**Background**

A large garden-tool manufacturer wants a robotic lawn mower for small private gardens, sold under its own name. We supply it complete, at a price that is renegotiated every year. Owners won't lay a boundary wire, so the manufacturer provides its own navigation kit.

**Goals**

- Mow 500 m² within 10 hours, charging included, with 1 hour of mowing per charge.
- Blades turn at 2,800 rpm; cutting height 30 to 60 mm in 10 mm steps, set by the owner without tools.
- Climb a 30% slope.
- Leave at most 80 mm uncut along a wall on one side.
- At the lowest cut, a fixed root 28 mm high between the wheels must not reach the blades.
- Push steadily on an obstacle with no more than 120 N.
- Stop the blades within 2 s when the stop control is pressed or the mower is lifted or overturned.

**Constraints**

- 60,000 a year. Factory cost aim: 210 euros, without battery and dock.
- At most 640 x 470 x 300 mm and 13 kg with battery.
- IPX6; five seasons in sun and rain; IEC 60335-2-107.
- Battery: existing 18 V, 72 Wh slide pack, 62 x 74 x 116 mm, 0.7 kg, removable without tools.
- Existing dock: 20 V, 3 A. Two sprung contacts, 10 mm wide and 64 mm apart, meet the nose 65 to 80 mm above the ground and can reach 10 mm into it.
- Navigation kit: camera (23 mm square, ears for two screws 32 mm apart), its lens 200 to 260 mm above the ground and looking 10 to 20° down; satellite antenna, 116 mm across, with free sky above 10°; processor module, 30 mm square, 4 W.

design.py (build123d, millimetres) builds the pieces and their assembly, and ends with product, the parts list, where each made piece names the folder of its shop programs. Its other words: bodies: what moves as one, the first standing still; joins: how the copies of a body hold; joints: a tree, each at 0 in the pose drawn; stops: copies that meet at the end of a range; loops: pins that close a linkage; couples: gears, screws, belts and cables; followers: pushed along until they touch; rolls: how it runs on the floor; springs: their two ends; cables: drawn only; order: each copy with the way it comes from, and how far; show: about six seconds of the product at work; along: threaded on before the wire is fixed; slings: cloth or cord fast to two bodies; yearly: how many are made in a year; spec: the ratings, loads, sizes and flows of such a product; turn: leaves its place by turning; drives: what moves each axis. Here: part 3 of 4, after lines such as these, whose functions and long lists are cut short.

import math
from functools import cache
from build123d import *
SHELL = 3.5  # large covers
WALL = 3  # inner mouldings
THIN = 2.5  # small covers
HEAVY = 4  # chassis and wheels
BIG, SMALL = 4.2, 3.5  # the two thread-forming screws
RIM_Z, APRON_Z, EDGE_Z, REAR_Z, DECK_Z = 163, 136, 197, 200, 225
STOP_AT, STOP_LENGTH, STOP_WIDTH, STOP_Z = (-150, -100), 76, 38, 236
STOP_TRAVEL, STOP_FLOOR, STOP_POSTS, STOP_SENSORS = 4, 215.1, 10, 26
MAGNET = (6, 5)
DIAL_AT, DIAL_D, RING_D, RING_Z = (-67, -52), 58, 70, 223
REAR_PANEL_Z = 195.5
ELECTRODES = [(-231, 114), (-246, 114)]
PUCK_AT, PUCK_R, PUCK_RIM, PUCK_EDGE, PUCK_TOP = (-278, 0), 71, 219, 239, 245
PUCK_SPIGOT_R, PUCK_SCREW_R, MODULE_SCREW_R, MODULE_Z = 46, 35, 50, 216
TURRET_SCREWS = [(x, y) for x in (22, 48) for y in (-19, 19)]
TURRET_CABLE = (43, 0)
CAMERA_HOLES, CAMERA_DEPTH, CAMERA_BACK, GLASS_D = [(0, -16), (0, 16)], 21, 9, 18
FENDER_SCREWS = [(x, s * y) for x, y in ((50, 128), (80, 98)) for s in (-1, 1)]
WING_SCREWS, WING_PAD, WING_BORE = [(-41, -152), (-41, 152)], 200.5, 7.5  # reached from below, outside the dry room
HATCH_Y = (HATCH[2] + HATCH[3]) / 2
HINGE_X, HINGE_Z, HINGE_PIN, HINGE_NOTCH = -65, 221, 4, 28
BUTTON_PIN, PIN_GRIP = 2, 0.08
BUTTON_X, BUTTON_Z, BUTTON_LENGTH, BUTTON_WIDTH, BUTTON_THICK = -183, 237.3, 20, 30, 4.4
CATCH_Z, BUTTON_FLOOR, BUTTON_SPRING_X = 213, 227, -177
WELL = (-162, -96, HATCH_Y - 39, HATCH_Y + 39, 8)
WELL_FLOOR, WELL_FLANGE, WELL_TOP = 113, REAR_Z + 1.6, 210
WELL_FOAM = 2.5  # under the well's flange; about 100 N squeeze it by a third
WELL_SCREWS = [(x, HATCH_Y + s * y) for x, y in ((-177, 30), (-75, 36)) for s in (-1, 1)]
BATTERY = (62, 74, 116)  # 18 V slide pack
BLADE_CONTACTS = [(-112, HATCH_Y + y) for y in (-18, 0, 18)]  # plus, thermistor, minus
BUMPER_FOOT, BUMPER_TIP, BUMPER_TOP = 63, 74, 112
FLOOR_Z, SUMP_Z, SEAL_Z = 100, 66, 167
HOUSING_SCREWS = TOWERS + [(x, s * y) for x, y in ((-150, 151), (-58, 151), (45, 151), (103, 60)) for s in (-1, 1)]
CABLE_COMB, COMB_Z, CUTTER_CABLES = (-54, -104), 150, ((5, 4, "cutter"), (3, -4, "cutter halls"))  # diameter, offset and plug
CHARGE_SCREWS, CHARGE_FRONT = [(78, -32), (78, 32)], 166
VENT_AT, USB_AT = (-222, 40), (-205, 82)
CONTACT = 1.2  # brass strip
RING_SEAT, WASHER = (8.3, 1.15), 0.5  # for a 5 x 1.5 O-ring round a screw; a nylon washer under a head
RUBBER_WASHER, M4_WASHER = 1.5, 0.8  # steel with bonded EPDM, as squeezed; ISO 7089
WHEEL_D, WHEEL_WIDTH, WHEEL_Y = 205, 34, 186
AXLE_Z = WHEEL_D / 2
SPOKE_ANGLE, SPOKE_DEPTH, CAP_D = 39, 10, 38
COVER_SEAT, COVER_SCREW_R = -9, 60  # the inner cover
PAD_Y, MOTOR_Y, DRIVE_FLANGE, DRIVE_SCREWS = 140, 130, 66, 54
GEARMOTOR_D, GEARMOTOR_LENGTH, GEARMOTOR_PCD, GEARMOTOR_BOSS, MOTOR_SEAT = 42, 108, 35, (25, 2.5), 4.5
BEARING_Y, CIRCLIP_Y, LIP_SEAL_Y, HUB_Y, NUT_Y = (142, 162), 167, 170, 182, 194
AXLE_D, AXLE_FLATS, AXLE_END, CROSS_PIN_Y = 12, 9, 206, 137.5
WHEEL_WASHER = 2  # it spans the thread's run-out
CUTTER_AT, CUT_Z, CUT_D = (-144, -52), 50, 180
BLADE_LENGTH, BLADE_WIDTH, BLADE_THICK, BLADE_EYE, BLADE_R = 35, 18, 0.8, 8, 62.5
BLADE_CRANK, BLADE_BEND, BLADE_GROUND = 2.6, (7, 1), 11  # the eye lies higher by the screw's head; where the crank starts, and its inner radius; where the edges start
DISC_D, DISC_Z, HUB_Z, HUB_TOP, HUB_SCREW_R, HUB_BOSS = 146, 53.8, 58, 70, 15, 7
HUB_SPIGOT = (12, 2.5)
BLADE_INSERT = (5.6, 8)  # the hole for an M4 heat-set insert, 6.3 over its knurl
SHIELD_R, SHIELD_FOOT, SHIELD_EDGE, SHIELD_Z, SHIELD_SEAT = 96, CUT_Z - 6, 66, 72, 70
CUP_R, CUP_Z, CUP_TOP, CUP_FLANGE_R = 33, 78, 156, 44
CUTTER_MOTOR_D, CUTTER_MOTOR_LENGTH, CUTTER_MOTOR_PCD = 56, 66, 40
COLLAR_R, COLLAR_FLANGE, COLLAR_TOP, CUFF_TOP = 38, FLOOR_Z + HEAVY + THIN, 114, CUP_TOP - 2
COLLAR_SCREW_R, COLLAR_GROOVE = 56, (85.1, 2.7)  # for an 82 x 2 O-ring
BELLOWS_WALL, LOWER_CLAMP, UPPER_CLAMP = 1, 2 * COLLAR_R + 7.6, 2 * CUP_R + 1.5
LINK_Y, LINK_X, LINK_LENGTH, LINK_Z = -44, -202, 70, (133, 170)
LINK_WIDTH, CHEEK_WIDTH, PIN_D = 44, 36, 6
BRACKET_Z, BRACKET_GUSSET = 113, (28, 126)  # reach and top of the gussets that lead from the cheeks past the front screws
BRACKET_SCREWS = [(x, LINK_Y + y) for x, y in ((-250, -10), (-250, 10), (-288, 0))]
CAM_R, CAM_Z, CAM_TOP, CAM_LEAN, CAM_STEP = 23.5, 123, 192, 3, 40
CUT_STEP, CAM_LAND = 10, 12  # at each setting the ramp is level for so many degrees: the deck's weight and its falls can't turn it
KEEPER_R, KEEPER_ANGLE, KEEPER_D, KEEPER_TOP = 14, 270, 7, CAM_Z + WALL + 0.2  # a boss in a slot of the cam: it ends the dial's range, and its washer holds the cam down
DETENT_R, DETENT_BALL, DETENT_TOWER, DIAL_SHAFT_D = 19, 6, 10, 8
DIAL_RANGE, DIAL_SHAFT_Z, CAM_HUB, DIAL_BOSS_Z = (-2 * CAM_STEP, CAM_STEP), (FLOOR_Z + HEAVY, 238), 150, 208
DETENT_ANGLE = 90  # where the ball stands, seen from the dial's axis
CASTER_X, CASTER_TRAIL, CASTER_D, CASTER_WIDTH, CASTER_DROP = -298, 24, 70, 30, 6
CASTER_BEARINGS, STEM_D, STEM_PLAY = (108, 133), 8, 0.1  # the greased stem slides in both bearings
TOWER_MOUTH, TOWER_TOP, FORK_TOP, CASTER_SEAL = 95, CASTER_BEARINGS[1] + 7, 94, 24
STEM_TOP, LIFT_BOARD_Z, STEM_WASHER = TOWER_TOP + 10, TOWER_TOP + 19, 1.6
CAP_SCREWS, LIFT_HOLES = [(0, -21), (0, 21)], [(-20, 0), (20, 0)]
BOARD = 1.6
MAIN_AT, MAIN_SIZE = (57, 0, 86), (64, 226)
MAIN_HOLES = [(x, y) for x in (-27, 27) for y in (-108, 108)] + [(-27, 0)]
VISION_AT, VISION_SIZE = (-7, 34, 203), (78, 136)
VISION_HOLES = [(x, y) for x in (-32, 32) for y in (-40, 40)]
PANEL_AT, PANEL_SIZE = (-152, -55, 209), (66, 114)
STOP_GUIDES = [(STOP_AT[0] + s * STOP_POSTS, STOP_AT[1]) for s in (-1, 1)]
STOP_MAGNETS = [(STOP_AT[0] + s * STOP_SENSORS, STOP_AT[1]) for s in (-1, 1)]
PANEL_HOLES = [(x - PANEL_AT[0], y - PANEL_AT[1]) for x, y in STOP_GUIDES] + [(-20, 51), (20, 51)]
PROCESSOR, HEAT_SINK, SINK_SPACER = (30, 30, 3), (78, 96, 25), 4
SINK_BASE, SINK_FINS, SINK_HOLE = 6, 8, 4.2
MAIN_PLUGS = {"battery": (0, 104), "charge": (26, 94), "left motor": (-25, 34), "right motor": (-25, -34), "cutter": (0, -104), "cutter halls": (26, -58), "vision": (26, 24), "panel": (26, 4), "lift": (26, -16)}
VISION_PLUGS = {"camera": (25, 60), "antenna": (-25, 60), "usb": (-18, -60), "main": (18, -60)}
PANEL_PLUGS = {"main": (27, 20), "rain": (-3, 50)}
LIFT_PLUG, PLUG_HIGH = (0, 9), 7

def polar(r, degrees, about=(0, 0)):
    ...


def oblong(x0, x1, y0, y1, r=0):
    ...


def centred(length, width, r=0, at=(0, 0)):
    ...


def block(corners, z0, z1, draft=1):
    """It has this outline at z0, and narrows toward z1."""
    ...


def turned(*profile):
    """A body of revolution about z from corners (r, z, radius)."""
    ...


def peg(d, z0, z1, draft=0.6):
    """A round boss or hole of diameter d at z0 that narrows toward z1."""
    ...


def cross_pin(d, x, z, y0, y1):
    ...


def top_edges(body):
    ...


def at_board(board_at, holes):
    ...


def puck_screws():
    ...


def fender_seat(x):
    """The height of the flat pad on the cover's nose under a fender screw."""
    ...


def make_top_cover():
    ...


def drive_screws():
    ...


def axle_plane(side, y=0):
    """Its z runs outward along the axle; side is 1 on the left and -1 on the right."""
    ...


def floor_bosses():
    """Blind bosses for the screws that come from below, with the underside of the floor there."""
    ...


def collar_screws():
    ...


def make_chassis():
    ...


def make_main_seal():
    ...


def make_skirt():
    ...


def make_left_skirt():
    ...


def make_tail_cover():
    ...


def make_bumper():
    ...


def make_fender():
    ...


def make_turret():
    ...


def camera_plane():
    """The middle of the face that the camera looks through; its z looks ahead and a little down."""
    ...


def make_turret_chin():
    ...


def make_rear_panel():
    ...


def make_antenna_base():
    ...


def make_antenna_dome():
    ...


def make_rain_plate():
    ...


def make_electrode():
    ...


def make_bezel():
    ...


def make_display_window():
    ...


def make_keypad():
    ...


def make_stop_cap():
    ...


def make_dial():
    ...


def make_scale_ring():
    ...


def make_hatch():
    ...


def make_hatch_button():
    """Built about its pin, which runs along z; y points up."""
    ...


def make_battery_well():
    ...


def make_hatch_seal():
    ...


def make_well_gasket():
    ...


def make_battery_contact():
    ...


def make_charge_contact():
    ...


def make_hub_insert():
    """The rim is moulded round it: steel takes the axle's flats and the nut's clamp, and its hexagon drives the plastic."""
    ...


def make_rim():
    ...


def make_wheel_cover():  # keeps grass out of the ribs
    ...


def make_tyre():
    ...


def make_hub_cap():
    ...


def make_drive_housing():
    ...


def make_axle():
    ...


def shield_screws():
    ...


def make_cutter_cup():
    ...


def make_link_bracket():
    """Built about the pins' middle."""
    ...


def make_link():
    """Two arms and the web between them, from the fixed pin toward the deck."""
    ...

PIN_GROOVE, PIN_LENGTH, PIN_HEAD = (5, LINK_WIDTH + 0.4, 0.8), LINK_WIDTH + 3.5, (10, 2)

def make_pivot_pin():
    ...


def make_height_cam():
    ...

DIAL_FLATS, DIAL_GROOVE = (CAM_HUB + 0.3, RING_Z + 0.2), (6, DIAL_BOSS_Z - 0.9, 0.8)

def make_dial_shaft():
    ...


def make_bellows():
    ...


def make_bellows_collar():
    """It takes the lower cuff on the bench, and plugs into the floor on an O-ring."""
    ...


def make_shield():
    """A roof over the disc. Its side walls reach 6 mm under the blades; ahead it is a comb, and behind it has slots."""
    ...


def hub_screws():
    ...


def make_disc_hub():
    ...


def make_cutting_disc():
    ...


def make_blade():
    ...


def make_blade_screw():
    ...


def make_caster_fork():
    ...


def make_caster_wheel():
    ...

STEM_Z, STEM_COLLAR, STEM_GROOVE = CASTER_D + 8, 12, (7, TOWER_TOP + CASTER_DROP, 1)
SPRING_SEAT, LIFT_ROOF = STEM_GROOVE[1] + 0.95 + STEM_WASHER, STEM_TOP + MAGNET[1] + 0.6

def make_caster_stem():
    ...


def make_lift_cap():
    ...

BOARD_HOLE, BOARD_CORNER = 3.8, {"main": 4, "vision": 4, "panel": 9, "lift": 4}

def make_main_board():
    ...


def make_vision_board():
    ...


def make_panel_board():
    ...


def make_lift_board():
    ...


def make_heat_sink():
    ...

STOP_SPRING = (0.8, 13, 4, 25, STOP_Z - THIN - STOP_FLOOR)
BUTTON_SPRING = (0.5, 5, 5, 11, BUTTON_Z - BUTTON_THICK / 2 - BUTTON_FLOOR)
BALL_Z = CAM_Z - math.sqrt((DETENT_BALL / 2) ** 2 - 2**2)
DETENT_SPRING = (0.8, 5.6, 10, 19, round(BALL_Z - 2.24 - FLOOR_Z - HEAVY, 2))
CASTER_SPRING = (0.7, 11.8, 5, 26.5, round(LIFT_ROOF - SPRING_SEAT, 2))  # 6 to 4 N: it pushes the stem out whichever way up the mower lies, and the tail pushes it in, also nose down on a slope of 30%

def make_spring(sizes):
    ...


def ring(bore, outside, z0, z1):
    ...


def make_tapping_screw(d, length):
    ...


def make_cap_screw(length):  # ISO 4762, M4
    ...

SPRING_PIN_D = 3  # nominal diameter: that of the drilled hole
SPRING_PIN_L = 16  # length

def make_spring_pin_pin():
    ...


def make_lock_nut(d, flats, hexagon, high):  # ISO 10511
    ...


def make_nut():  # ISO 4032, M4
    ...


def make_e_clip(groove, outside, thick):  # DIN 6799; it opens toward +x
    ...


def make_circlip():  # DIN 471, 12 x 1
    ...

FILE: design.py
def make_outer_ring(inner, shield, outside, width):
    """A ball bearing's outer ring with its seals."""
    with BuildPart() as bearing:
        add(ring(shield, outside, 0, width))
        add(ring(inner + 0.1, outside, 0.3, width - 0.3))
    return bearing.part


def make_lip_seal(d, outside=22):  # 7 wide; the air side lies on z = 0
    r, h, w = d / 2, (outside - d) / 2, 7
    case = [(0.93, 0), (1, 0.1), (1, 0.9), (0.93, 1), (0.76, 1), (0.72, 0.95), (0.72, 0.28)]
    lip = [(0.3, 0.28), (0.25, 0.42), (0.3, 0.56), (0.3, 0.76), (0.36, 0.8), (0.36, 0.88), (0.3, 0.95), (0.23, 0.95), (0, 0.72), (0.205, 0.28), (0.22, 0)]
    with BuildPart() as seal:
        add(turned(*[(r + a * h, b * w) for a, b in case], *[(r + a * w, b * w) for a, b in lip]))
    return seal.part


def make_o_ring(bore, cord):
    with BuildPart() as seal:
        Torus((bore + cord) / 2, cord / 2)
    return seal.part


def make_ball():
    with BuildPart() as ball:
        Sphere(DETENT_BALL / 2)
    return ball.part


def tapped(places, deep):
    return [{"male": False, "d": 4, "pitch": 0.7, "from": [x, y, 0], "to": [x, y, deep]} for x, y in places]


def motor_holes(circle):
    return [polar(circle / 2, 45 + 90 * k) for k in range(4)]


def make_gearmotor_case():
    """Planetary gearbox, brushless motor and Hall cap; the front face lies on z = 0."""
    r, long, (boss, high) = GEARMOTOR_D / 2, GEARMOTOR_LENGTH, GEARMOTOR_BOSS
    with BuildPart() as case:
        add(turned((0, -long), (r - 2, -long, 1), (r - 2, 10 - long), (r - 0.3, 10 - long), (r - 0.3, -50), (r - 1, -50), (r - 1, -48), (r, -48), (r, 0), (boss / 2, 0), (boss / 2, high), (4.05, high), (4.05, -12), (0, -12)))
        with Locations(*motor_holes(GEARMOTOR_PCD)):
            Cylinder(2, 16, mode=Mode.SUBTRACT)
    return case.part


def make_gearmotor_shaft():
    with BuildPart() as shaft:
        add(turned((0, -11.9), (3.99, -11.9), (3.99, 19.5), (3.5, 20), (0, 20)))
        add(cross_pin(SPRING_PIN_D, 0, CROSS_PIN_Y - MOTOR_Y, -5, 5), mode=Mode.SUBTRACT)
    return shaft.part


def make_cutter_stator():
    """Case, bearings, winding and Hall board; the front face lies on z = 0 and looks down."""
    r, long = CUTTER_MOTOR_D / 2, CUTTER_MOTOR_LENGTH
    with BuildPart() as case:
        add(turned((4.05, -2), (10.95, -2), (10.95, 0), (r, 0), (r, 10), (r - 0.5, 10), (r - 0.5, long - 12), (r, long - 12), (r, long, 2), (0, long), (0, long - 3), (4.05, long - 3), (4.05, 52), (14.5, 52), (14.5, 12), (4.05, 12)))
        with Locations(*motor_holes(CUTTER_MOTOR_PCD)):
            Cylinder(2, 16, mode=Mode.SUBTRACT)
    return case.part


SPINDLE_END = HUB_Z - CUP_Z - WALL


def make_cutter_rotor():
    with BuildPart() as rotor:
        add(turned((2, SPINDLE_END), (3.6, SPINDLE_END), (4, SPINDLE_END + 0.4), (4, 12.1), (14, 12.1), (14, 51.9), (4, 51.9), (4, CUTTER_MOTOR_LENGTH - 4), (0, CUTTER_MOTOR_LENGTH - 4), (0, SPINDLE_END + 10), (2, SPINDLE_END + 10)))
        add(block(oblong(3, 5, -5, 5), SPINDLE_END - 1, HUB_TOP + 0.5 - CUP_Z - WALL, 0), mode=Mode.SUBTRACT)
    return rotor.part


def make_battery():
    """Built where it stands in the well."""
    thick, wide, high = BATTERY
    middle = ((WELL[0] + WELL[1]) / 2, HATCH_Y)
    with BuildPart() as pack:
        add(block(centred(thick, wide, 8, middle), WELL_FLOOR, WELL_FLOOR + high, 0))
        chamfer(top_edges(pack.part), 3)
        with Locations((WELL[1] - 3, HATCH_Y - 26), (WELL[1] - 3, HATCH_Y + 26)):
            add(block(centred(6, 4.2), WELL_FLOOR, WELL_FLOOR + 76, 0), mode=Mode.SUBTRACT)
        with Locations(*BLADE_CONTACTS):
            add(block(centred(14, CONTACT), WELL_FLOOR, WELL_FLOOR + 20, 0), mode=Mode.SUBTRACT)
        with Locations((middle[0] - thick / 2, HATCH_Y)):  # finger grip
            add(block(centred(5, 36, 2), WELL_FLOOR + high - 12, WELL_FLOOR + high - 4, 0), mode=Mode.SUBTRACT)
    return pack.part


def make_camera():
    """A sealed case with two ears, and its lens in an M12 x 0.5 mount."""
    with BuildPart() as camera:
        add(block(centred(10, 42, 2), -BOARD, 0, 0))
        add(block(centred(23, 23, 3), -CAMERA_BACK, 8, 0))
        add(turned((0, 8), (7, 8), (7, 18.5), (0, 19)))
        with Locations(*CAMERA_HOLES):
            Cylinder(BOARD_HOLE / 2, 10, mode=Mode.SUBTRACT)
    return camera.part


def make_antenna_module():
    """Ground plane with its stacked patches above and the receiver's can below."""
    with BuildPart() as module:
        add(peg(116, 0, BOARD, 0))
        add(block(centred(50, 50, 4), BOARD, BOARD + 8, 0))
        add(block(centred(38, 38, 3), BOARD + 8, BOARD + 14, 0))
        add(block(centred(44, 44, 2), -6, 0, 0))
        with PolarLocations(MODULE_SCREW_R, 3, 60):
            Cylinder(BOARD_HOLE / 2, 10, mode=Mode.SUBTRACT)
    return module.part


def make_processor():
    with BuildPart() as module:
        Box(*PROCESSOR, align=(Align.CENTER, Align.CENTER, Align.MIN))
    return module.part


def make_gap_pad():
    with BuildPart() as pad:
        Box(PROCESSOR[0], PROCESSOR[1], 1.5)
    return pad.part


def make_wall_fitting(d, head, below, above, bore):
    """A vent or socket that snaps into the chassis' floor from below; the floor's underside is z = 0."""
    with BuildPart() as fitting:
        add(turned((0, -below), (head / 2, -below, 1.5), (head / 2, 0), (d / 2, 0), (d / 2, HEAVY), (d / 2 + 0.7, HEAVY), (d / 2 - 0.5, HEAVY + 3), (d / 2 - 0.5, above), (bore / 2, above), (bore / 2, -1), (0, -1)))
    return fitting.part


def make_grommet():  # for a 3.5 mm cable, and a 14 mm hole in a 3.5 mm wall
    with BuildPart() as grommet:
        add(turned((1.75, -SHELL - 2), (7, -SHELL - 2), (7.9, -SHELL - 0.5), (7.9, -SHELL), (6.9, -SHELL), (6.9, 0), (9, 0), (9, 2, 1), (1.75, 2)))
    return grommet.part


def make_band_clamp(bore):
    with BuildPart() as clamp:
        add(ring(bore, bore + 1.2, 0, 7))
        add(block(oblong(-3, 3, bore / 2 + 0.3, bore / 2 + 3), 1, 7, 0))  # its ear
    return clamp.part


def make_ring_terminal():
    with BuildPart() as terminal:
        add(ring(4.3, 8, 0, 0.8))
        add(block(oblong(-9, -3, -2, 2), 0, 0.8, 0))
        add(Solid.make_cylinder(2, 8, Plane((-8, 0, 2), z_dir=(-1, 0, 0))))
    return terminal.part


SIDES = (1, -1)  # left, right


def up(x, y, z):
    """The place of a screw that is driven upward."""
    return Pos(x, y, z) * Rot(180, 0, 0)


def drive(side, y=0, turn=0):
    return Location(axle_plane(side, y)) * Rot(0, 0, turn)


def wheel(side, y=WHEEL_Y):
    return drive(side, y, -side * SPOKE_ANGLE)


def hatch_axis(x, z, y=HATCH_Y):
    return Pos(x, y, z) * Rot(90, 0, 0)


CUTTER, CAMERA, CASTER = Pos(*CUTTER_AT), Location(camera_plane()), Pos(CASTER_X, 0)
VISION = Pos(*VISION_AT) * Rot(180, 0, 0)
DETENT_AT = polar(DETENT_R, DETENT_ANGLE, DIAL_AT)
LINK_PINS = [(x, z) for x in (LINK_X - LINK_LENGTH, LINK_X) for z in LINK_Z]
PINS = [Pos(x, LINK_Y + LINK_WIDTH / 2, z) * Rot(-90, 0, 0) for x, z in LINK_PINS] + [Pos(CASTER_X - CASTER_TRAIL, LINK_WIDTH / 2, CASTER_D / 2) * Rot(-90, 0, 0)]
BLADE_ANGLES = (0, 120, 240)
SEALED_HEADS = [up(x, y, fender_seat(x) - SHELL) for x, y in FENDER_SCREWS] + [up(x, y, DECK_Z - THIN - SHELL) for x, y in TURRET_SCREWS]
KEEPER_AT = polar(KEEPER_R, KEEPER_ANGLE, DIAL_AT)
TERMINAL_Z = SUMP_Z + HEAVY + 3.2  # between two nuts, so that no plastic lies in the contact's grip

if __name__ == "__main__":
    big, small, short, m4 = make_tapping_screw(BIG, 16), make_tapping_screw(SMALL, 13), make_tapping_screw(SMALL, 9.5), make_cap_screw(10)
    rim, tyre, cap, housing, axle = make_rim(), make_tyre(), make_hub_cap(), make_drive_housing(), make_axle()
    pin, link, blade, blade_screw = make_pivot_pin(), make_link(), make_blade(), make_blade_screw()
    magnet, screw_ring = ring(0, MAGNET[0], 0, MAGNET[1]), make_o_ring(5, 1.5)
    assembly = Compound(children=[
        Location() * make_chassis(),  # Chassis-1
        Location() * make_top_cover(),  # Top cover-1
        Pos(0, 0, SEAL_Z) * make_main_seal(),  # Main seal-1
        *[up(x, y, RIM_Z) * big for x, y in HOUSING_SCREWS],  # Housing screw
        Location() * make_skirt(),  # Right skirt-1
        Location() * make_left_skirt(),  # Left skirt-1
        Location() * make_tail_cover(),  # Tail cover-1
        Location() * make_bumper(),  # Front bumper-1
        *[up(*place, z - WALL) * big for place, z in floor_bosses()],  # Skirt screw
        Location() * make_fender(),  # Fender-1
        *[up(x, y, fender_seat(x) - SHELL - RUBBER_WASHER) * small for x, y in FENDER_SCREWS],  # Fender screw
        *[up(x, y, WING_PAD - SHELL) * small for x, y in WING_SCREWS],  # Wing screw
        Location() * make_turret(),  # Turret-1
        *[up(x, y, DECK_Z - THIN - SHELL - RUBBER_WASHER) * small for x, y in TURRET_SCREWS],  # Turret screw
        *[place * ring(SMALL, 8, 0, RUBBER_WASHER) for place in SEALED_HEADS],  # Cover sealing washer
        CAMERA * make_turret_chin(),  # Turret chin-1
        CAMERA * Pos(0, 0, -1.1) * ring(0, GLASS_D, 0, 1),  # Camera window-1
        CAMERA * Pos(0, 0, -CAMERA_DEPTH) * make_camera(),  # Camera-1
        *[CAMERA * up(x, y, -CAMERA_DEPTH - BOARD) * short for x, y in CAMERA_HOLES],  # Camera screw
        Pos(*TURRET_CABLE, DECK_Z - THIN) * make_grommet(),  # Grommet-1
        Location() * make_rear_panel(),  # Rear panel-1
        Pos(*PUCK_AT) * make_antenna_base(),  # Antenna base-1
        Pos(*PUCK_AT) * make_antenna_dome(),  # Antenna dome-1
        Pos(*PUCK_AT, MODULE_Z) * make_antenna_module(),  # RTK antenna-1
        *[Pos(*polar(MODULE_SCREW_R, a, PUCK_AT), MODULE_Z + BOARD) * short for a in (60, 180, 300)],  # Antenna screw
        Pos(*PUCK_AT, REAR_PANEL_Z + 0.75) * make_o_ring(80, 2),  # Antenna O-ring-1
        *[up(x, y, REAR_PANEL_Z - SHELL) * small for x, y in puck_screws()],  # Antenna base screw
        Location() * make_rain_plate(),  # Rain sensor plate-1
        *[Pos(x, y, REAR_Z - 0.2) * make_electrode() for x, y in ELECTRODES],  # Rain electrode
        Location() * make_bezel(),  # Panel bezel-1
        Location() * make_display_window(),  # Display window-1
        Location() * make_keypad(),  # Keypad-1
        Location() * make_stop_cap(),  # Stop button-1
        *[Pos(x, y, STOP_FLOOR) * make_spring(STOP_SPRING) for x, y in STOP_GUIDES],  # Stop spring
        *[Pos(x, y, STOP_FLOOR + STOP_TRAVEL + 0.2) * magnet for x, y in STOP_MAGNETS],  # Stop magnet
        Pos(*PANEL_AT) * make_panel_board(),  # Panel board-1
        *[up(x, y, PANEL_AT[2]) * short for x, y in at_board(PANEL_AT, PANEL_HOLES)],  # Panel screw
        VISION * make_vision_board(),  # Vision board-1
        VISION * Pos(0, 0, BOARD) * make_processor(),  # Vision processor-1
        VISION * Pos(0, 0, BOARD + (PROCESSOR[2] + SINK_SPACER) / 2) * make_gap_pad(),  # Gap pad-1
        VISION * Pos(0, 0, BOARD + SINK_SPACER) * make_heat_sink(),  # Heat sink-1
        *[VISION * Pos(x, y, BOARD) * ring(3.7, 7, 0, SINK_SPACER) for x, y in VISION_HOLES],  # Sink spacer

        *[VISION * Pos(x, y, BOARD + SINK_SPACER + SINK_BASE) * make_tapping_screw(SMALL, 19) for x, y in VISION_HOLES],  # Vision screw
        Pos(*MAIN_AT) * make_main_board(),  # Main board-1
        *[Pos(x, y, MAIN_AT[2] + BOARD) * short for x, y in at_board(MAIN_AT, MAIN_HOLES)],  # Main board screw
        Pos(*DIAL_AT) * make_dial(),  # Height dial-1
        Pos(*DIAL_AT, RING_Z) * make_scale_ring(),  # Scale ring-1
        Pos(*DIAL_AT) * make_dial_shaft(),  # Dial shaft-1
        Pos(*DIAL_AT, RING_Z - 1.25) * make_o_ring(8, 2),  # Dial O-ring-1
        Pos(*DIAL_AT, DIAL_GROOVE[1] + 0.05) * make_e_clip(6, 12, 0.7),  # Dial clip-1
        Pos(*DIAL_AT) * make_height_cam(),  # Height cam-1
        Pos(*KEEPER_AT, KEEPER_TOP) * ring(4.3, 12, 0, 1),  # Cam washer-1
        Pos(*KEEPER_AT, KEEPER_TOP + 1) * short,  # Cam screw-1
        Pos(*DETENT_AT, BALL_Z) * make_ball(),  # Detent ball-1
        Pos(*DETENT_AT, FLOOR_Z + HEAVY) * make_spring(DETENT_SPRING),  # Detent spring-1
        Location() * make_battery_well(),  # Battery well-1
        Pos(0, 0, (REAR_Z + WELL_FLANGE - WELL_FOAM) / 2) * make_well_gasket(),  # Well gasket-1
        *[Pos(x, y, WELL_FLANGE + WALL) * small for x, y in WELL_SCREWS],  # Well screw
        *[hatch_axis(x, WELL_FLOOR, y + CONTACT / 2) * make_battery_contact() for x, y in BLADE_CONTACTS],  # Battery contact
        Location() * make_battery(),  # Battery-1
        Pos(0, 0, WELL_TOP) * make_hatch_seal(),  # Hatch seal-1
        Location() * make_hatch(),  # Battery hatch-1
        hatch_axis(HINGE_X, HINGE_Z, HATCH_Y + 20) * ring(0, HINGE_PIN, 0, 40),  # Hinge pin-1
        hatch_axis(BUTTON_X, BUTTON_Z) * make_hatch_button(),  # Hatch button-1
        hatch_axis(BUTTON_X, BUTTON_Z, HATCH_Y + 20) * ring(0, BUTTON_PIN, 0, 40),  # Button pin-1
        Pos(BUTTON_SPRING_X, HATCH_Y, BUTTON_FLOOR) * make_spring(BUTTON_SPRING),  # Button spring-1
        *[Pos(x, y, BUMPER_FOOT - CONTACT) * make_charge_contact() for x, y in CHARGE_SCREWS],  # Charge contact
        *[Pos(x, y, BUMPER_FOOT - CONTACT) * ring(0, 4, 0, 20) for x, y in CHARGE_SCREWS],  # Charge stud
        *[Pos(x, y, BUMPER_FOOT + RING_SEAT[1] / 2) * screw_ring for x, y in CHARGE_SCREWS],  # Stud O-ring
        *[Pos(x, y, SUMP_Z + HEAVY) * make_nut() for x, y in CHARGE_SCREWS],  # Stud nut
        *[Pos(x, y, TERMINAL_Z) * make_ring_terminal() for x, y in CHARGE_SCREWS],  # Ring terminal
        *[Pos(x, y, TERMINAL_Z + 0.8) * make_lock_nut(4, 7, 3.2, 5) for x, y in CHARGE_SCREWS],  # Charge nut
        *[up(CHARGE_FRONT, y, BUMPER_FOOT - CONTACT) * big for _, y in CHARGE_SCREWS],  # Contact screw
        Pos(*VENT_AT, FLOOR_Z) * make_wall_fitting(12.1, 17, 6, 8, 7),  # Pressure vent-1
        Pos(*USB_AT, FLOOR_Z) * make_wall_fitting(16.1, 22, 8, 16, 11),  # USB socket-1
        *[drive(s) * housing for s in SIDES],  # Drive housing
        *[drive(s, PAD_Y + 0.75) * make_o_ring(50, 2) for s in SIDES],  # Drive O-ring
        *[drive(s, PAD_Y + 4) * Pos(x, y) * big for s in SIDES for x, y in drive_screws()],  # Drive screw
        *[drive(s, MOTOR_Y) * make_gearmotor_case() for s in SIDES],  # Gearmotor
        *[wheel(s, MOTOR_Y) * make_gearmotor_shaft() for s in SIDES],  # Gearmotor shaft
        *[drive(s, MOTOR_Y + MOTOR_SEAT) * Pos(x, y) * ring(4.3, 8, 0, WASHER) for s in SIDES for x, y in motor_holes(GEARMOTOR_PCD)],  # Sealing washer
        *[drive(s, MOTOR_Y + MOTOR_SEAT + WASHER) * Pos(x, y) * make_cap_screw(12) for s in SIDES for x, y in motor_holes(GEARMOTOR_PCD)],  # Gearmotor screw, thread lock
        *[wheel(s, 0) * axle for s in SIDES],  # Wheel axle
        *[wheel(s, CROSS_PIN_Y) * Pos(0, SPRING_PIN_L / 2, 0) * Rot(-90, 0, 90) * make_spring_pin_pin() for s in SIDES],  # Axle cross pin
        *[drive(s, y) * make_outer_ring(14.9, 18.1, 21, 5) for s in SIDES for y in BEARING_Y],  # Axle bearing outer
        *[drive(s, y) * ring(12, 14.9, 0, 5) for s in SIDES for y in BEARING_Y],  # Axle bearing inner
        *[wheel(s, CIRCLIP_Y + 0.05) * make_circlip() for s in SIDES],  # Axle circlip
        *[drive(s, LIP_SEAL_Y + 7) * Rot(180, 0, 0) * make_lip_seal(AXLE_D) for s in SIDES],  # Axle seal
        *[wheel(s) * rim for s in SIDES],  # Wheel rim
        *[wheel(s) * make_hub_insert() for s in SIDES],  # Wheel hub insert
        *[wheel(s) * tyre for s in SIDES],  # Tyre
        *[wheel(s) * make_wheel_cover() for s in SIDES],  # Wheel cover
        *[wheel(s) * up(*polar(COVER_SCREW_R, a), COVER_SEAT - WALL) * small for s in SIDES for a in (30, 150, 270)],  # Wheel cover screw
        *[wheel(s, NUT_Y) * ring(8.4, 24, 0, WHEEL_WASHER) for s in SIDES],  # Wheel washer
        *[wheel(s, NUT_Y + WHEEL_WASHER) * make_lock_nut(8, 13, 6.8, 9.2) for s in SIDES],  # Wheel nut
        *[wheel(s) * cap for s in SIDES],  # Hub cap
        CUTTER * make_cutter_cup(),  # Cutter cup-1
        *[CUTTER * Pos(x, y, CUP_Z + WALL - RING_SEAT[1] / 2) * screw_ring for x, y in motor_holes(CUTTER_MOTOR_PCD)],  # Motor O-ring
        CUTTER * Pos(0, 0, CUP_Z + WALL) * make_cutter_stator(),  # Cutter motor-1
        CUTTER * Pos(0, 0, CUP_Z + WALL) * make_cutter_rotor(),  # Cutter rotor-1
        CUTTER * Pos(0, 0, CUP_Z - 6) * make_lip_seal(8),  # Spindle seal-1
        CUTTER * make_bellows(),  # Bellows-1
        CUTTER * Pos(0, 0, COLLAR_TOP - 7.5) * make_band_clamp(LOWER_CLAMP),  # Lower bellows clamp-1
        CUTTER * Pos(0, 0, CUP_TOP - 7) * make_band_clamp(UPPER_CLAMP),  # Upper bellows clamp-1
        CUTTER * make_bellows_collar(),  # Bellows collar-1
        CUTTER * Pos(0, 0, FLOOR_Z + HEAVY - COLLAR_GROOVE[1] / 2) * make_o_ring(82, 2),  # Collar O-ring-1
        *[CUTTER * Pos(x, y, COLLAR_FLANGE) * short for x, y in collar_screws()],  # Collar screw
        *[CUTTER * up(x, y, CUP_Z) * ring(4.3, 9, 0, M4_WASHER) for x, y in motor_holes(CUTTER_MOTOR_PCD)],  # Cutter motor washer
        *[CUTTER * up(x, y, CUP_Z - M4_WASHER) * m4 for x, y in motor_holes(CUTTER_MOTOR_PCD)],  # Cutter motor screw, thread lock
        CUTTER * make_shield(),  # Blade shield-1
        *[CUTTER * up(x, y, SHIELD_SEAT - THIN) * short for x, y in shield_screws()],  # Shield screw
        CUTTER * make_disc_hub(),  # Disc hub-1
        CUTTER * make_cutting_disc(),  # Cutting disc-1
        CUTTER * up(0, 0, HUB_Z - HUB_SPIGOT[1]) * m4,  # Spindle screw, thread lock-1
        *[CUTTER * up(x, y, HUB_Z - WALL) * m4 for x, y in hub_screws()],  # Disc screw, thread lock
        *[CUTTER * Rot(0, 0, a) * up(BLADE_R, 0, DISC_Z) * ring(4, BLADE_INSERT[0], -BLADE_INSERT[1], 0) for a in BLADE_ANGLES],  # Blade insert
        *[CUTTER * Rot(0, 0, a) * Pos(BLADE_R, 0, CUT_Z) * blade for a in BLADE_ANGLES],  # Blade
        *[CUTTER * Rot(0, 0, a) * up(BLADE_R, 0, CUT_Z + BLADE_CRANK) * blade_screw for a in BLADE_ANGLES],  # Blade screw, thread lock
        Pos(LINK_X - LINK_LENGTH, LINK_Y) * make_link_bracket(),  # Link bracket-1
        *[Pos(x, y, BRACKET_Z + WALL) * small for x, y in BRACKET_SCREWS],  # Bracket screw
        *[Pos(LINK_X - LINK_LENGTH, LINK_Y, z) * link for z in LINK_Z],  # Deck link
        *[place * pin for place in PINS],  # Pivot pin
        *[place * Pos(0, 0, -PIN_GROOVE[1] - 0.75) * Rot(0, 0, 90) * make_e_clip(5, 11, 0.7) for place in PINS],  # Pin clip
        CASTER * make_caster_fork(),  # Caster fork-1
        CASTER * hatch_axis(-CASTER_TRAIL, CASTER_D / 2, 0) * make_caster_wheel(),  # Caster wheel-1
        CASTER * make_caster_stem(),  # Caster stem-1
        *[CASTER * Pos(0, 0, z) * make_outer_ring(12.5, 17.5, 22, 7) for z in CASTER_BEARINGS],  # Caster bearing outer
        *[CASTER * Pos(0, 0, z) * ring(8, 12.5, 0, 7) for z in CASTER_BEARINGS],  # Caster bearing inner
        CASTER * ring(8.2, 11, CASTER_BEARINGS[0] + 7, CASTER_BEARINGS[1]),  # Bearing spacer-1
        CASTER * Pos(0, 0, STEM_GROOVE[1] + 0.05) * make_e_clip(7, 14, 0.9),  # Stem clip-1
        CASTER * Pos(0, 0, TOWER_MOUTH) * make_lip_seal(STEM_COLLAR, CASTER_SEAL),  # Caster seal-1
        CASTER * Pos(0, 0, SPRING_SEAT - STEM_WASHER) * ring(8.4, 16, 0, STEM_WASHER),  # Stem washer-1
        CASTER * Pos(0, 0, SPRING_SEAT) * make_spring(CASTER_SPRING),  # Caster spring-1
        CASTER * Pos(0, 0, STEM_TOP) * magnet,  # Lift magnet-1
        CASTER * Pos(0, 0, TOWER_TOP + RING_SEAT[1] / 2) * make_o_ring(24, 1.5),  # Cap O-ring-1
        CASTER * make_lift_cap(),  # Lift sensor cap-1
        *[CASTER * Pos(x, y, TOWER_TOP + WALL) * small for x, y in CAP_SCREWS],  # Cap screw
        CASTER * Pos(0, 0, LIFT_BOARD_Z) * make_lift_board(),  # Lift board-1
        *[CASTER * Pos(x, y, LIFT_BOARD_Z + BOARD) * short for x, y in LIFT_HOLES],  # Lift board screw
    ])


def copies(name, first, last=None):
    """The copies 1 to first of a piece, or first to last."""
    return [f"{name}-{k}" for k in (range(first, last + 1) if last else range(1, first + 1))]


def made(folder, material, finish, **more):
    return {"folder": folder, "material": material, "finish": finish, **more}


def bought(name, finish, grams, **more):
    return {"bought": name, "finish": finish, "grams": grams, **more}


def put(names, way, travel):
    return {"put": names if isinstance(names, list) else [names], "from": list(way), "travel": travel}


def group(name, first, *steps):
    return {"group": name, "steps": [{"put": first if isinstance(first, list) else [first]}, *steps]}


UP, DOWN, AHEAD, BEHIND, LEFT, RIGHT = (0, 0, 1), (0, 0, -1), (1, 0, 0), (-1, 0, 0), (0, 1, 0), (0, -1, 0)
GREY, DARK, BLACK, ORANGE, RED, WHITE = (f"{colour} plastic" for colour in ("#484848", "#303032", "#1a1a1a", "#f2661e", "#ee2438", "#f0f0f0"))
GEARMOTOR = "brushless planetary gear motor 42 mm 18 V 20 W 100:1 with Hall encoder, 3 N m, 36 rpm, cross-drilled shaft"
CUTTER_MOTOR = "brushless motor 56 mm 18 V 60 W 2800 rpm with Hall encoder and two ball bearings"
LOOK = tuple(camera_plane().z_dir)
INTO_TURRET = tuple(-camera_plane().z_dir)


def wheel_body(n):
    one = ("Gearmotor shaft", "Wheel axle", "Axle cross pin", "Axle circlip", "Wheel rim", "Wheel hub insert", "Tyre", "Wheel cover", "Wheel washer", "Wheel nut", "Hub cap")
    return [f"{name}-{n}" for name in one] + copies("Axle bearing inner", 2 * n - 1, 2 * n) + copies("Wheel cover screw", 3 * n - 2, 3 * n)


def bearing(name, n):
    return [f"{name} bearing outer-{n}", f"{name} bearing inner-{n}"]


def drive_steps(n, side):
    out, inward = (0, side, 0), (0, -side, 0)
    sideways = tuple((wheel(side, 0) * Pos(0, 1, 0)).position - wheel(side, 0).position)
    return [
        group(f"motor and axle {n}", [f"Gearmotor-{n}", f"Gearmotor shaft-{n}"], put(f"Wheel axle-{n}", out, 20), put(f"Axle cross pin-{n}", sideways, 18)),
        group(f"drive {n}", f"Drive housing-{n}", put(bearing("Axle", 2 * n - 1), inward, 20), put(bearing("Axle", 2 * n), out, 20), put(f"Drive O-ring-{n}", inward, 14),
              put(f"@motor and axle {n}", inward, 80), put(copies("Sealing washer", 4 * n - 3, 4 * n), out, 12), put(copies("Gearmotor screw, thread lock", 4 * n - 3, 4 * n), out, 18),
              put(f"Axle circlip-{n}", out, 40), put(f"Axle seal-{n}", out, 38)),
        put(f"@drive {n}", out, 125),
        put(copies("Drive screw", 4 * n - 3, 4 * n), out, 20),
    ]


def wheel_steps(n, side):
    out, inward = (0, side, 0), (0, -side, 0)
    return [
        group(f"wheel {n}", f"Wheel rim-{n}", put(f"Wheel hub insert-{n}", inward, 14), put(f"Tyre-{n}", out, 36), put(f"Wheel cover-{n}", inward, 10), put(copies("Wheel cover screw", 3 * n - 2, 3 * n), inward, 14)),
        put(f"@wheel {n}", out, 40), put(f"Wheel washer-{n}", out, 15), put(f"Wheel nut-{n}", out, 15), put(f"Hub cap-{n}", out, 12),
    ]


def hinge(name, on, moves, at, axis, **more):
    return {"name": name, "type": "hinge", "on": on, "moves": moves, "at": list(at), "axis": list(axis), **more}


def slide(name, on, moves, at, travel, **more):
    return {"name": name, "type": "slide", "on": on, "moves": moves, "at": list(at), "axis": list(UP), "range": travel, **more}


def spring(copy, body, at, z, sizes, on="frame"):
    return {"copy": copy, "from": [on, [*at, z]], "to": [body, [*at, z + sizes[-1]]]}


def cable(d, colour, start, *points, on="frame"):
    """From its first point, on that body, through the others, which lie on the frame; each end is (point, direction)."""
    places = [start[0], *points[:-1], points[-1][0]]
    ways = [start[1], *[tuple((Vector(b) - Vector(a)).normalized()) for a, b in zip(places, places[2:])], points[-1][1]]
    return {"d": d, "finish": f"{colour} rubber", "through": [[on if k == 0 else "frame", list(place), list(way)] for k, (place, way) in enumerate(zip(places, ways))]}


def main_plug(name, aside=0):
    x, y = MAIN_PLUGS[name]
    return (MAIN_AT[0] + x + aside, MAIN_AT[1] + y, MAIN_AT[2] + BOARD + PLUG_HIGH), DOWN


def vision_plug(name, way=UP):
    return tuple((VISION * Pos(*VISION_PLUGS[name], BOARD + PLUG_HIGH)).position), way


def panel_plug(name, way, aside=0):
    x, y = PANEL_PLUGS[name]
    return (PANEL_AT[0] + x + aside, PANEL_AT[1] + y, PANEL_AT[2] - PLUG_HIGH), way


HATCH_OPEN, BUTTON_PRESSED, LINK_RANGE = 114, 12, [-17, 15]
CAM_RATIO = math.degrees(math.asin(CUT_STEP / LINK_LENGTH)) / CAM_STEP  # degrees of the links for one of the dial

product = {
    "name": "Robotic lawn mower",
    "yearly": 60000,
    "pieces": {
        "Chassis": made("chassis", "PP-GF30", DARK),
        "Top cover": made("top_cover", "ASA", GREY),
        "Main seal": made("main_seal", "foam", "black rubber"),
        "Right skirt": made("right_skirt", "ASA", GREY),
        "Left skirt": made("left_skirt", "ASA", GREY),
        "Tail cover": made("tail_cover", "ASA", GREY),
        "Front bumper": made("front_bumper", "ASA", GREY),
        "Fender": made("fender", "ASA", ORANGE),
        "Turret": made("turret", "ASA", GREY),
        "Turret chin": made("turret_chin", "ASA", DARK),
        "Rear panel": made("rear_panel", "ASA", GREY),
        "Antenna base": made("antenna_base", "ASA", DARK),
        "Antenna dome": made("antenna_dome", "ASA", WHITE),
        "Rain sensor plate": made("rain_plate", "ASA", GREY),
        "Rain electrode": made("electrode", "stainless steel 304", "stainless steel"),
        "Panel bezel": made("bezel", "ASA", GREY),
        "Display window": made("display_window", "PC", "#202224 plastic"),  # smoked: the lit digits shine through it
        "Keypad": made("keypad", "rubber EPDM", "#2a2a2a rubber"),
        "Stop button": made("stop_button", "ASA", RED),
        "Stop spring": made("stop_spring", "stainless steel 304", "stainless steel"),
        "Height dial": made("height_dial", "ASA", ORANGE),
        "Scale ring": made("scale_ring", "ASA", "#b8b8b8 plastic"),
        "Dial shaft": made("dial_shaft", "stainless steel 303", "stainless steel"),
        "Height cam": made("height_cam", "acetal (POM)", WHITE),
        "Detent spring": made("detent_spring", "stainless steel 304", "stainless steel"),
        "Battery well": made("battery_well", "PC-ABS V0", BLACK),
        "Well gasket": made("well_gasket", "foam", "black rubber"),
        "Battery contact": made("battery_contact", "brass C260", "tin"),
        "Hatch seal": made("hatch_seal", "foam", "black rubber"),
        "Battery hatch": made("battery_hatch", "ASA", GREY),
        "Hatch button": made("hatch_button", "ASA", ORANGE),
        "Button spring": made("button_spring", "stainless steel 304", "stainless steel"),
        "Charge contact": made("charge_contact", "brass C260", "nickel"),
        "Drive housing": made("drive_housing", "PBT-GF30", BLACK),
        "Wheel axle": made("wheel_axle", "stainless steel 303", "stainless steel"),
        "Wheel rim": made("wheel_rim", "PA6-GF30", GREY),
        "Wheel hub insert": made("hub_insert", "sintered stainless steel", "stainless steel"),
        "Tyre": made("tyre", "TPE", "#404040 rubber"),
        "Wheel cover": made("wheel_cover", "PP-GF30", DARK),
        "Hub cap": made("hub_cap", "PP", GREY),
        "Cutter cup": made("cutter_cup", "PA6-GF30", BLACK),
        "Bellows": made("bellows", "rubber EPDM", "black rubber"),
        "Bellows collar": made("bellows_collar", "PA6-GF30", BLACK),
        "Blade shield": made("blade_shield", "PA6-GF30", BLACK),
        "Disc hub": made("disc_hub", "aluminium A380", "aluminium"),
        "Cutting disc": made("cutting_disc", "PA6-GF30", BLACK),
        "Blade": made("blade", "stainless steel 420", "stainless steel"),
        "Blade screw, thread lock": made("blade_screw", "stainless steel 304", "stainless steel"),
        "Link bracket": made("link_bracket", "PA6-GF30", BLACK),
        "Deck link": made("deck_link", "PA6-GF30", BLACK),
        "Pivot pin": made("pivot_pin", "stainless steel 304", "stainless steel"),
        "Caster fork": made("caster_fork", "PA6-GF30", BLACK),
        "Caster wheel": made("caster_wheel", "PP", DARK),
        "Caster stem": made("caster_stem", "stainless steel 304", "stainless steel"),
        "Caster spring": made("caster_spring", "stainless steel 304", "stainless steel"),
        "Lift sensor cap": made("lift_cap", "ASA", BLACK),
        "Main board": made("main_board", "FR4", "green"),
        "Vision board": made("vision_board", "FR4", "green"),
        "Panel board": made("panel_board", "FR4", "green"),
        "Lift board": made("lift_board", "FR4", "green"),
        "Heat sink": made("heat_sink", "aluminium 6063-T6", "aluminium"),
        "Gearmotor": bought(GEARMOTOR, "steel", 790, threads=tapped(motor_holes(GEARMOTOR_PCD), -8)),
        "Gearmotor shaft": bought(GEARMOTOR, "steel", 12),
        "Cutter motor": bought(CUTTER_MOTOR, "aluminium", 520, threads=tapped(motor_holes(CUTTER_MOTOR_PCD), 8)),
        "Cutter rotor": bought(CUTTER_MOTOR, "steel", 200, threads=[{"male": False, "d": 4, "pitch": 0.7, "from": [0, 0, SPINDLE_END], "to": [0, 0, SPINDLE_END + 10]}]),
        "Battery": bought("lithium-ion slide pack 18 V 4 Ah 72 Wh with protection circuit and thermistor", BLACK, 700),
        "Camera": bought("sealed USB camera 23 x 23, IP67, 1080p 5 V 1 W with M12 wide-angle lens", BLACK, 30),
        "Camera window": bought("cover glass 18 x 1", "clear", 1, material="glass"),
        "RTK antenna": bought("dual-band GNSS RTK antenna module with receiver, 5 V 0.8 W", "#c9b99a plastic", 200),
        "Vision processor": bought("vision processor module 30 x 30 with memory, 5 V 4 W", BLACK, 8),
        "Pressure vent": bought("snap-in membrane vent for a 12 mm hole, IP68", BLACK, 2, material="PA6"),
        "USB socket": bought("snap-in USB panel socket with sealing cap for a 16 mm hole, IP67", BLACK, 8, material="PA6"),
        "Grommet": bought("sealing grommet for a 3.5 mm cable and a 14 mm hole, EPDM", "black rubber", 1, material="rubber EPDM"),
        "Lower bellows clamp": bought("stepless ear clamp 84 x 7, stainless", "stainless steel", 7, material="stainless steel 304"),
        "Upper bellows clamp": bought("stepless ear clamp 68 x 7, stainless", "stainless steel", 6, material="stainless steel 304"),
        "Sink spacer": bought("round spacer 3.7 x 7 x 4, nylon", WHITE, 0.1, material="PA6"),
        "Gap pad": bought("self-adhesive thermal gap pad 30 x 30 x 1.5, acrylic rubber", "#8a94a0 rubber", 3, material="rubber"),
        "Sealing washer": bought("small washer ISO 7092 4.3 x 8 x 0.5, nylon", WHITE, 0.02, material="PA6"),
        "Cover sealing washer": bought("sealing washer 3.5 x 8 x 1.5, stainless with bonded EPDM face", "stainless steel", 0.3, material="stainless steel 304"),
        "Cam washer": bought("large washer ISO 7093 4.3 x 12 x 1, stainless", "stainless steel", 0.8, material="stainless steel 304"),
        "Axle cross pin": bought("slotted spring pin ISO 8752 3 x 16, heavy duty, 6.32 kN", "oiled spring steel", 0.528, material="spring steel", flexible=True),
        # Its knurl melts into the disc, and is drawn at the size of the hole
        "Blade insert": bought("heat-set insert M4 x 8, 6.3 over the knurl, for a 5.6 hole, brass", "brass", 1, material="brass C360", threads=tapped([(0, 0)], -BLADE_INSERT[1])),
        "Caster seal": bought("rotary shaft seal 12 x 24 x 7, type A, nbr", "black rubber", 4, material="rubber NBR"),
        "Wheel washer": bought("large washer ISO 7093 8.4 x 24 x 2, stainless", "stainless steel", 6, material="stainless steel 304"),
        "Bearing spacer": bought("spacer tube 8.2 x 11 x 18, stainless", "stainless steel", 6, material="stainless steel 304"),
        "Ring terminal": bought("crimp ring terminal M4, 1.5 mm2", "tin", 1, material="copper"),
        "Axle seal": bought("rotary shaft seal 12 x 22 x 7, type A, nbr", "black rubber", 3, material="rubber NBR"),
        "Spindle seal": bought("rotary shaft seal 8 x 22 x 7, type A, nbr", "black rubber", 4, material="rubber NBR"),
        **{f"Axle bearing {part}": bought("ball bearing 6801-2RS, 12 x 21 x 5", "steel", grams) for part, grams in (("outer", 4), ("inner", 2))},
        **{f"Caster bearing {part}": bought("ball bearing 608-2RS, 8 x 22 x 7", "steel", grams) for part, grams in (("outer", 8), ("inner", 4))},
        "Hinge pin": bought("grooved pin ISO 8743 4 x 40, stainless", "stainless steel", 4, material="stainless steel 304"),
        "Button pin": bought("knurled pin 2 x 40, stainless", "stainless steel", 1, material="stainless steel 304"),
        "Axle circlip": bought("external circlip DIN 471 12 x 1", "blackened steel", 0.5, material="spring steel", flexible=True),
        **{name: {"bought": size, "finish": "stainless steel"} for name, size in (
            ("Disc screw, thread lock", "ISO4762 M4x10"), ("Spindle screw, thread lock", "ISO4762 M4x10"), ("Cutter motor screw, thread lock", "ISO4762 M4x10"), ("Gearmotor screw, thread lock", "ISO4762 M4x12"),
            ("Charge stud", "STUD M4x20"), ("Pin clip", "DIN6799 5"), ("Cutter motor washer", "ISO7089 M4"), ("Stem washer", "ISO7089 M8"),
        )},
        **{name: {"bought": size} for size, names in {
            "TAPPING 4.2x16": ("Housing screw", "Skirt screw", "Drive screw", "Contact screw"),
            "TAPPING 3.5x13": ("Fender screw", "Wing screw", "Turret screw", "Antenna base screw", "Well screw", "Cap screw", "Bracket screw", "Wheel cover screw"),
            "TAPPING 3.5x9.5": ("Camera screw", "Antenna screw", "Panel screw", "Main board screw", "Lift board screw", "Cam screw", "Collar screw", "Shield screw"),
            "TAPPING 3.5x19": ("Vision screw",),
            "ISO4032 M4": ("Stud nut",),
            "ISO10511 M4": ("Charge nut",),
            "ISO7040 M8": ("Wheel nut",),
            "DIN6799 6": ("Dial clip",),
            "DIN6799 7": ("Stem clip",),
            "ORING 5x1.5": ("Stud O-ring", "Motor O-ring"),
            "ORING 8x2": ("Dial O-ring",),
            "ORING 24x1.5": ("Cap O-ring",),
            "ORING 50x2": ("Drive O-ring",),
            "ORING 80x2": ("Antenna O-ring",),
            "ORING 82x2": ("Collar O-ring",),
            "MAGNET 6x5": ("Stop magnet", "Lift magnet"),
            "BALL 6": ("Detent ball",),
        }.items() for name in names},
    },
    "bodies": {
        "frame": ["Chassis-1"],
        "left wheel": wheel_body(1),
        "right wheel": wheel_body(2),
        "lower link": ["Deck link-1"],
        "upper link": ["Deck link-2"],
        "deck": ["Cutter cup-1", "Cutter motor-1", "Spindle seal-1", "Upper bellows clamp-1", "Blade shield-1", *copies("Cutter motor screw, thread lock", 4), *copies("Motor O-ring", 4),
                 *copies("Cutter motor washer", 4), *copies("Shield screw", 3), *copies("Pivot pin", 3, 4), *copies("Pin clip", 3, 4)],
        "disc": ["Cutter rotor-1", "Disc hub-1", "Cutting disc-1", "Spindle screw, thread lock-1", *copies("Disc screw, thread lock", 3), *copies("Blade insert", 3), *copies("Blade screw, thread lock", 3)],
        **{f"blade {n}": [f"Blade-{n}"] for n in (1, 2, 3)},
        "dial": ["Height dial-1", "Dial shaft-1", "Dial clip-1", "Height cam-1"],
        "detent": ["Detent ball-1"],
        "caster races": [*copies("Caster bearing inner", 2), "Bearing spacer-1"],
        "caster": ["Caster fork-1", "Caster stem-1", "Stem clip-1", "Stem washer-1", "Lift magnet-1", "Pivot pin-5", "Pin clip-5"],
        "caster wheel": ["Caster wheel-1"],
        "hatch": ["Battery hatch-1", "Button pin-1"],
        "hatch button": ["Hatch button-1"],
        "stop button": ["Stop button-1", *copies("Stop magnet", 2)],
        "battery": ["Battery-1"],
    },
    "joins": [
        *[[piece, base, "glue"] for piece, base in (
            ("Turret chin-1", "Turret-1"), ("Camera window-1", "Turret chin-1"), ("Rain sensor plate-1", "Top cover-1"), ("Panel bezel-1", "Top cover-1"), ("Display window-1", "Top cover-1"),
            ("Keypad-1", "Top cover-1"), ("Gap pad-1", "Vision processor-1"), ("Scale ring-1", "Top cover-1"), ("Hatch seal-1", "Battery well-1"), ("Lift magnet-1", "Caster stem-1"))],
        *[[f"{piece}-{n}", base, "glue"] for piece, base in (("Stop magnet", "Stop button-1"), ("Rain electrode", "Rain sensor plate-1")) for n in (1, 2)],
        *[[f"Charge stud-{n}", f"Charge contact-{n}", "press"] for n in (1, 2)],  # self-clinching: its ribbed head sinks flush into the strip
        *[[piece, "Battery well-1", "snap"] for piece in copies("Battery contact", 3)],  # nothing springs: the barbs plough through the plastic, and catch under it
        ["Vision processor-1", "Vision board-1", "solder"],
        ["Antenna dome-1", "Antenna base-1", "weld"],  # by ultrasound, on an energy director that isn't drawn
        ["Caster fork-1", "Caster stem-1", "overmould"], *[[f"Wheel rim-{n}", f"Wheel hub insert-{n}", "overmould"] for n in (1, 2)],
        *[[piece, base, "press"] for piece, base in (
            ("Hinge pin-1", "Battery well-1"), ("Button pin-1", "Battery hatch-1"),
            ("Spindle seal-1", "Cutter cup-1"), ("Caster seal-1", "Chassis-1"), ("Height dial-1", "Dial shaft-1"),
            ("Pivot pin-1", "Link bracket-1"), ("Pivot pin-2", "Link bracket-1"), ("Pivot pin-3", "Cutter cup-1"), ("Pivot pin-4", "Cutter cup-1"))],
        *[[f"Axle cross pin-{n}", f"{base}-{n}", "press"] for base in ("Wheel axle", "Gearmotor shaft") for n in (1, 2)],
        *[[piece, "Chassis-1", "press"] for piece in copies("Caster bearing outer", 2)],
        *[[piece, "Cutting disc-1", "press"] for piece in copies("Blade insert", 3)],  # knurled, and melted in
        *[[f"Axle bearing outer-{k}", f"Drive housing-{(k + 1) // 2}", "press"] for k in (1, 2, 3, 4)],
        *[[f"{piece}-{n}", f"{base}-{n}", how] for piece, base, how in (("Axle seal", "Drive housing", "press"), ("Hub cap", "Wheel rim", "snap"), ("Tyre", "Wheel rim", "overmould"), ("Axle circlip", "Wheel axle", "snap")) for n in (1, 2)],
        ["Pressure vent-1", "Chassis-1", "snap"], ["USB socket-1", "Chassis-1", "snap"], ["Grommet-1", "Top cover-1", "snap"],
        # Each cuff of the bellows is stretched over its collar, and an ear clamp squeezes it there
        ["Lower bellows clamp-1", "Bellows-1", "clamp"], ["Upper bellows clamp-1", "Cutter cup-1", "clamp"], ["Bellows-1", "Bellows collar-1", "press"], ["Bellows-1", "Cutter cup-1", "press"],
    ],
    "joints": [
        hinge("left wheel", "frame", "left wheel", (0, WHEEL_Y, AXLE_Z), LEFT),
        hinge("right wheel", "frame", "right wheel", (0, -WHEEL_Y, AXLE_Z), LEFT),
        hinge("height dial", "frame", "dial", (*DIAL_AT, RING_Z), UP, range=list(DIAL_RANGE), holds_by=["Detent ball-1", "Height cam-1"]),
        slide("detent", "frame", "detent", (*DETENT_AT, BALL_Z), [-1, 0]),
        hinge("deck lift", "frame", "lower link", (LINK_X - LINK_LENGTH, LINK_Y, LINK_Z[0]), RIGHT, range=LINK_RANGE),
        hinge("upper link", "frame", "upper link", (LINK_X - LINK_LENGTH, LINK_Y, LINK_Z[1]), RIGHT),
        hinge("deck pin", "lower link", "deck", (LINK_X, LINK_Y, LINK_Z[0]), RIGHT),
        hinge("cutting disc", "deck", "disc", (*CUTTER_AT, CUP_Z), UP),
        *[hinge(f"blade {k + 1}", "disc", f"blade {k + 1}", (*polar(BLADE_R, a, CUTTER_AT), CUT_Z + BLADE_CRANK), UP, holds_by="load") for k, a in enumerate(BLADE_ANGLES)],
        hinge("caster swivel", "frame", "caster races", (CASTER_X, 0, CASTER_BEARINGS[0]), UP),
        slide("caster drop", "caster races", "caster", (CASTER_X, 0, CASTER_BEARINGS[0]), [-CASTER_DROP, 0], holds_by="load", lifted=True),
        hinge("caster roll", "caster", "caster wheel", (CASTER_X - CASTER_TRAIL, 0, CASTER_D / 2), LEFT),
        hinge("hatch", "frame", "hatch", (HINGE_X, HATCH_Y, HINGE_Z), LEFT, range=[0, HATCH_OPEN], after={"hatch button": BUTTON_PRESSED}),
        hinge("hatch button", "hatch", "hatch button", (BUTTON_X, HATCH_Y, BUTTON_Z), LEFT, range=[0, BUTTON_PRESSED]),
        slide("stop button", "frame", "stop button", (*STOP_AT, STOP_Z), [-STOP_TRAVEL, 0]),  # it floats on its two springs, and also rocks when one end is pressed
        # The contacts' grip and the shut hatch keep the pack in; its own latch isn't drawn
        slide("battery", "frame", "battery", ((WELL[0] + WELL[1]) / 2, HATCH_Y, WELL_FLOOR), [0, 130], comes_out=True, lifts_off=True, after={"hatch button": BUTTON_PRESSED, "hatch": HATCH_OPEN}),
    ],
    "stops": [
        *[{"joint": "height dial", "at": end, "between": ["Height cam-1", "Chassis-1"]} for end in DIAL_RANGE],
        {"joint": "caster drop", "at": -CASTER_DROP, "between": ["Stem clip-1", "Caster bearing inner-2"]},
        {"joint": "caster drop", "at": 0, "between": ["Caster stem-1", "Caster bearing inner-1"]},
        {"joint": "hatch", "at": HATCH_OPEN, "between": ["Battery hatch-1", "Top cover-1"]},
        {"joint": "battery", "at": 0, "between": ["Battery-1", "Battery well-1"]},
        {"joint": "stop button", "at": -STOP_TRAVEL, "between": ["Stop button-1", "Top cover-1"]},
        {"joint": "stop button", "at": 0, "between": ["Stop button-1", "Panel bezel-1"]},
    ],
    "loops": [{"between": ["upper link", "deck"], "at": [LINK_X, LINK_Y, LINK_Z[1]], "axis": list(RIGHT)}],
    # No gear, but a cam, with the mean slope of its stairs: the deck's weight keeps its finger on it, and a bump under the comb's ramps may lift it 8 mm off
    "couples": [{"follows": "deck lift", "drive": "height dial", "ratio": CAM_RATIO, "between": ["Cutter cup-1", "Height cam-1"]}],
    "followers": [{"joint": "detent", "between": ["Detent ball-1", "Height cam-1"], "toward": 1}],
    "slings": [["Bellows-1", "frame", "deck"]],
    "springs": [
        *[spring(f"Stop spring-{k + 1}", "stop button", at, STOP_FLOOR, STOP_SPRING) for k, at in enumerate(STOP_GUIDES)],
        spring("Button spring-1", "hatch button", (BUTTON_SPRING_X, HATCH_Y), BUTTON_FLOOR, BUTTON_SPRING, "hatch"),
        spring("Detent spring-1", "detent", DETENT_AT, FLOOR_Z + HEAVY, DETENT_SPRING),
        spring("Caster spring-1", "frame", (CASTER_X, 0), SPRING_SEAT, CASTER_SPRING, "caster"),
    ],
    "rolls": {"along": list(AHEAD), "wheels": [["left wheel", "Tyre-1"], ["right wheel", "Tyre-2"], ["caster roll", "Caster wheel-1"]]},
    "drives": [
        *[{"joint": f"{side} wheel", "by": [f"Gearmotor-{n}", f"Gearmotor shaft-{n}"], "rated": 3, "peak": 5, "speed": 36 * 6} for n, side in ((1, "left"), (2, "right"))],
        {"joint": "cutting disc", "by": ["Cutter motor-1", "Cutter rotor-1"], "rated": 0.2, "peak": 0.45, "speed": 2800 * 6},
    ],

    # Rails: the pack gives 18 V (21 V full) through a 10 A fuse and a main switch, which the on/off key sets; the dock gives 20 V 3 A to a buck-boost charger, which takes 2.5 A of it.
    # A buck converter makes 5 V 3 A from pack or dock, and regulators 3.3 V 0.5 A.
    # Wheel motors: U5 and U6 on the main board, measured and chopped at 2 A, for 4 N m, each by one cable with three phases and five Hall wires. Cutter: U7 and six MOSFETs, 9 A peak, by a phase and a Hall cable.
    # Stop button (two magnets over linear Hall sensors) and caster stem (one magnet, two Hall switches), by the panel and lift cables: with tilt and a watchdog they drop two latches, which brake
    # all three bridges and then take the cutter's supply away, until the start keys are pressed.
    # Camera, RTK antenna and USB socket go to the vision board, which the main board feeds with 5 V; the rain electrodes go to the panel board.
    "cables": [
        *[cable(d, colour, ((x, y, WELL_FLOOR - 11), DOWN), (x + 16, y, 86), (-55, y + 4 - k * 4, 112), (0, 88 + 4 * k, 134), (42, 98 + 3 * k, 128), main_plug("battery", 4 * (k - 1)))
          for k, ((x, y), d, colour) in enumerate(zip(BLADE_CONTACTS, (2.8, 1.6, 2.8), ("red", "yellow", "black")))],
        *[cable(2.2, colour, ((x - 16, y, TERMINAL_Z + 2), BEHIND), (40, y / 2, 77), (12, y / 12, 88), (20, y / 12, 112), (55, 40 + y / 12, 122), (76, 76 + y / 12, 118), main_plug("charge", y / 16))
          for (x, y), colour in zip(CHARGE_SCREWS, ("black", "red"))],
        *[cable(4, "black", ((0, s * (MOTOR_Y - GEARMOTOR_LENGTH), AXLE_Z), (0, -s, 0)), (0, s * 8, 118), (14, s * 18, 134), (29, s * 31, 120), main_plug(name)) for s, name in zip(SIDES, ("left motor", "right motor"))],
        *[cable(d, "black", ((CUTTER_AT[0] + x, CUTTER_AT[1] - x, CUP_Z + WALL + CUTTER_MOTOR_LENGTH), UP), (-138 + x, -68 - x, 184), (-112, -102 - x, 182), (CABLE_COMB[0], CABLE_COMB[1] - x, COMB_Z), (15, -98 - x, 136),
                 (MAIN_AT[0] + MAIN_PLUGS[name][0] - 12, MAIN_PLUGS[name][1] - x / 2 - 4, 126), main_plug(name), on="deck")
          for d, x, name in CUTTER_CABLES],
        cable(4, "grey", panel_plug("main", DOWN), (-114, -16, 184), (-70, -8, 165), (-20, -30, 152), (20, -66, 156), (62, -60, 158), (70, -22, 154), (80, 2, 130), main_plug("panel")),
        cable(4, "grey", ((CASTER_X + LIFT_PLUG[0], LIFT_PLUG[1], LIFT_BOARD_Z + BOARD + PLUG_HIGH), UP), (-288, 22, 179), (-262, 28, 164), (-230, 22, 145), (-140, 16, 125), (-50, 4, 140), (30, -14, 146), (74, -16, 126), main_plug("lift")),
        *[cable(1.4, "white", ((x, y, REAR_Z - 12), DOWN), (x + 8, y - 14, 177), (-200 - 4 * k, 40, 183), (-164 - 3 * k, 2, 188), panel_plug("rain", UP, 1 - 2 * k)) for k, (x, y) in enumerate(ELECTRODES)],
        cable(3.5, "black", ((*PUCK_AT, MODULE_Z - 6), DOWN), (*PUCK_AT, 191), (-258, 10, 175), (-140, 20, 172), (-66, -4, 163), (-38, -21, 168), vision_plug("antenna")),
        cable(3.5, "black", (tuple((CAMERA * Pos(0, 0, -CAMERA_DEPTH - CAMERA_BACK)).position), INTO_TURRET), (76, 0, 244), (54, 0, 244), *[(*TURRET_CABLE, z) for z in (232, 225, 216, 208)], (44, -14, 184), (30, -25, 172), vision_plug("camera")),
        cable(4, "black", ((*USB_AT, FLOOR_Z + 16), UP), (-198, 66, 142), (-176, 34, 155), (-100, 32, 158), (-62, 58, 160), (-31, 90, 172), vision_plug("usb")),
        cable(4.5, "grey", vision_plug("main", DOWN), (16, 100, 168), (45, 112, 152), (74, 92, 150), (56, 62, 152), (30, 44, 154), (44, 16, 158), (76, 22, 136), main_plug("vision")),
    ],
    "order": [
        {"put": ["Chassis-1"]},
        put(["Pressure vent-1", "USB socket-1"], DOWN, 20),
        put(bearing("Caster", 1), DOWN, 22),
        put("Caster seal-1", DOWN, 9),
        put("Bearing spacer-1", UP, 28),
        put(bearing("Caster", 2), UP, 10),
        group("caster", "Caster fork-1", put("Caster stem-1", UP, 24), put("Lift magnet-1", UP, 5), put("Caster wheel-1", DOWN, 50), put("Pivot pin-5", LEFT, 50), put("Pin clip-5", UP, 10)),
        put("@caster", DOWN, 66),
        put("Stem clip-1", BEHIND, 11),
        *drive_steps(1, 1),
        *drive_steps(2, -1),
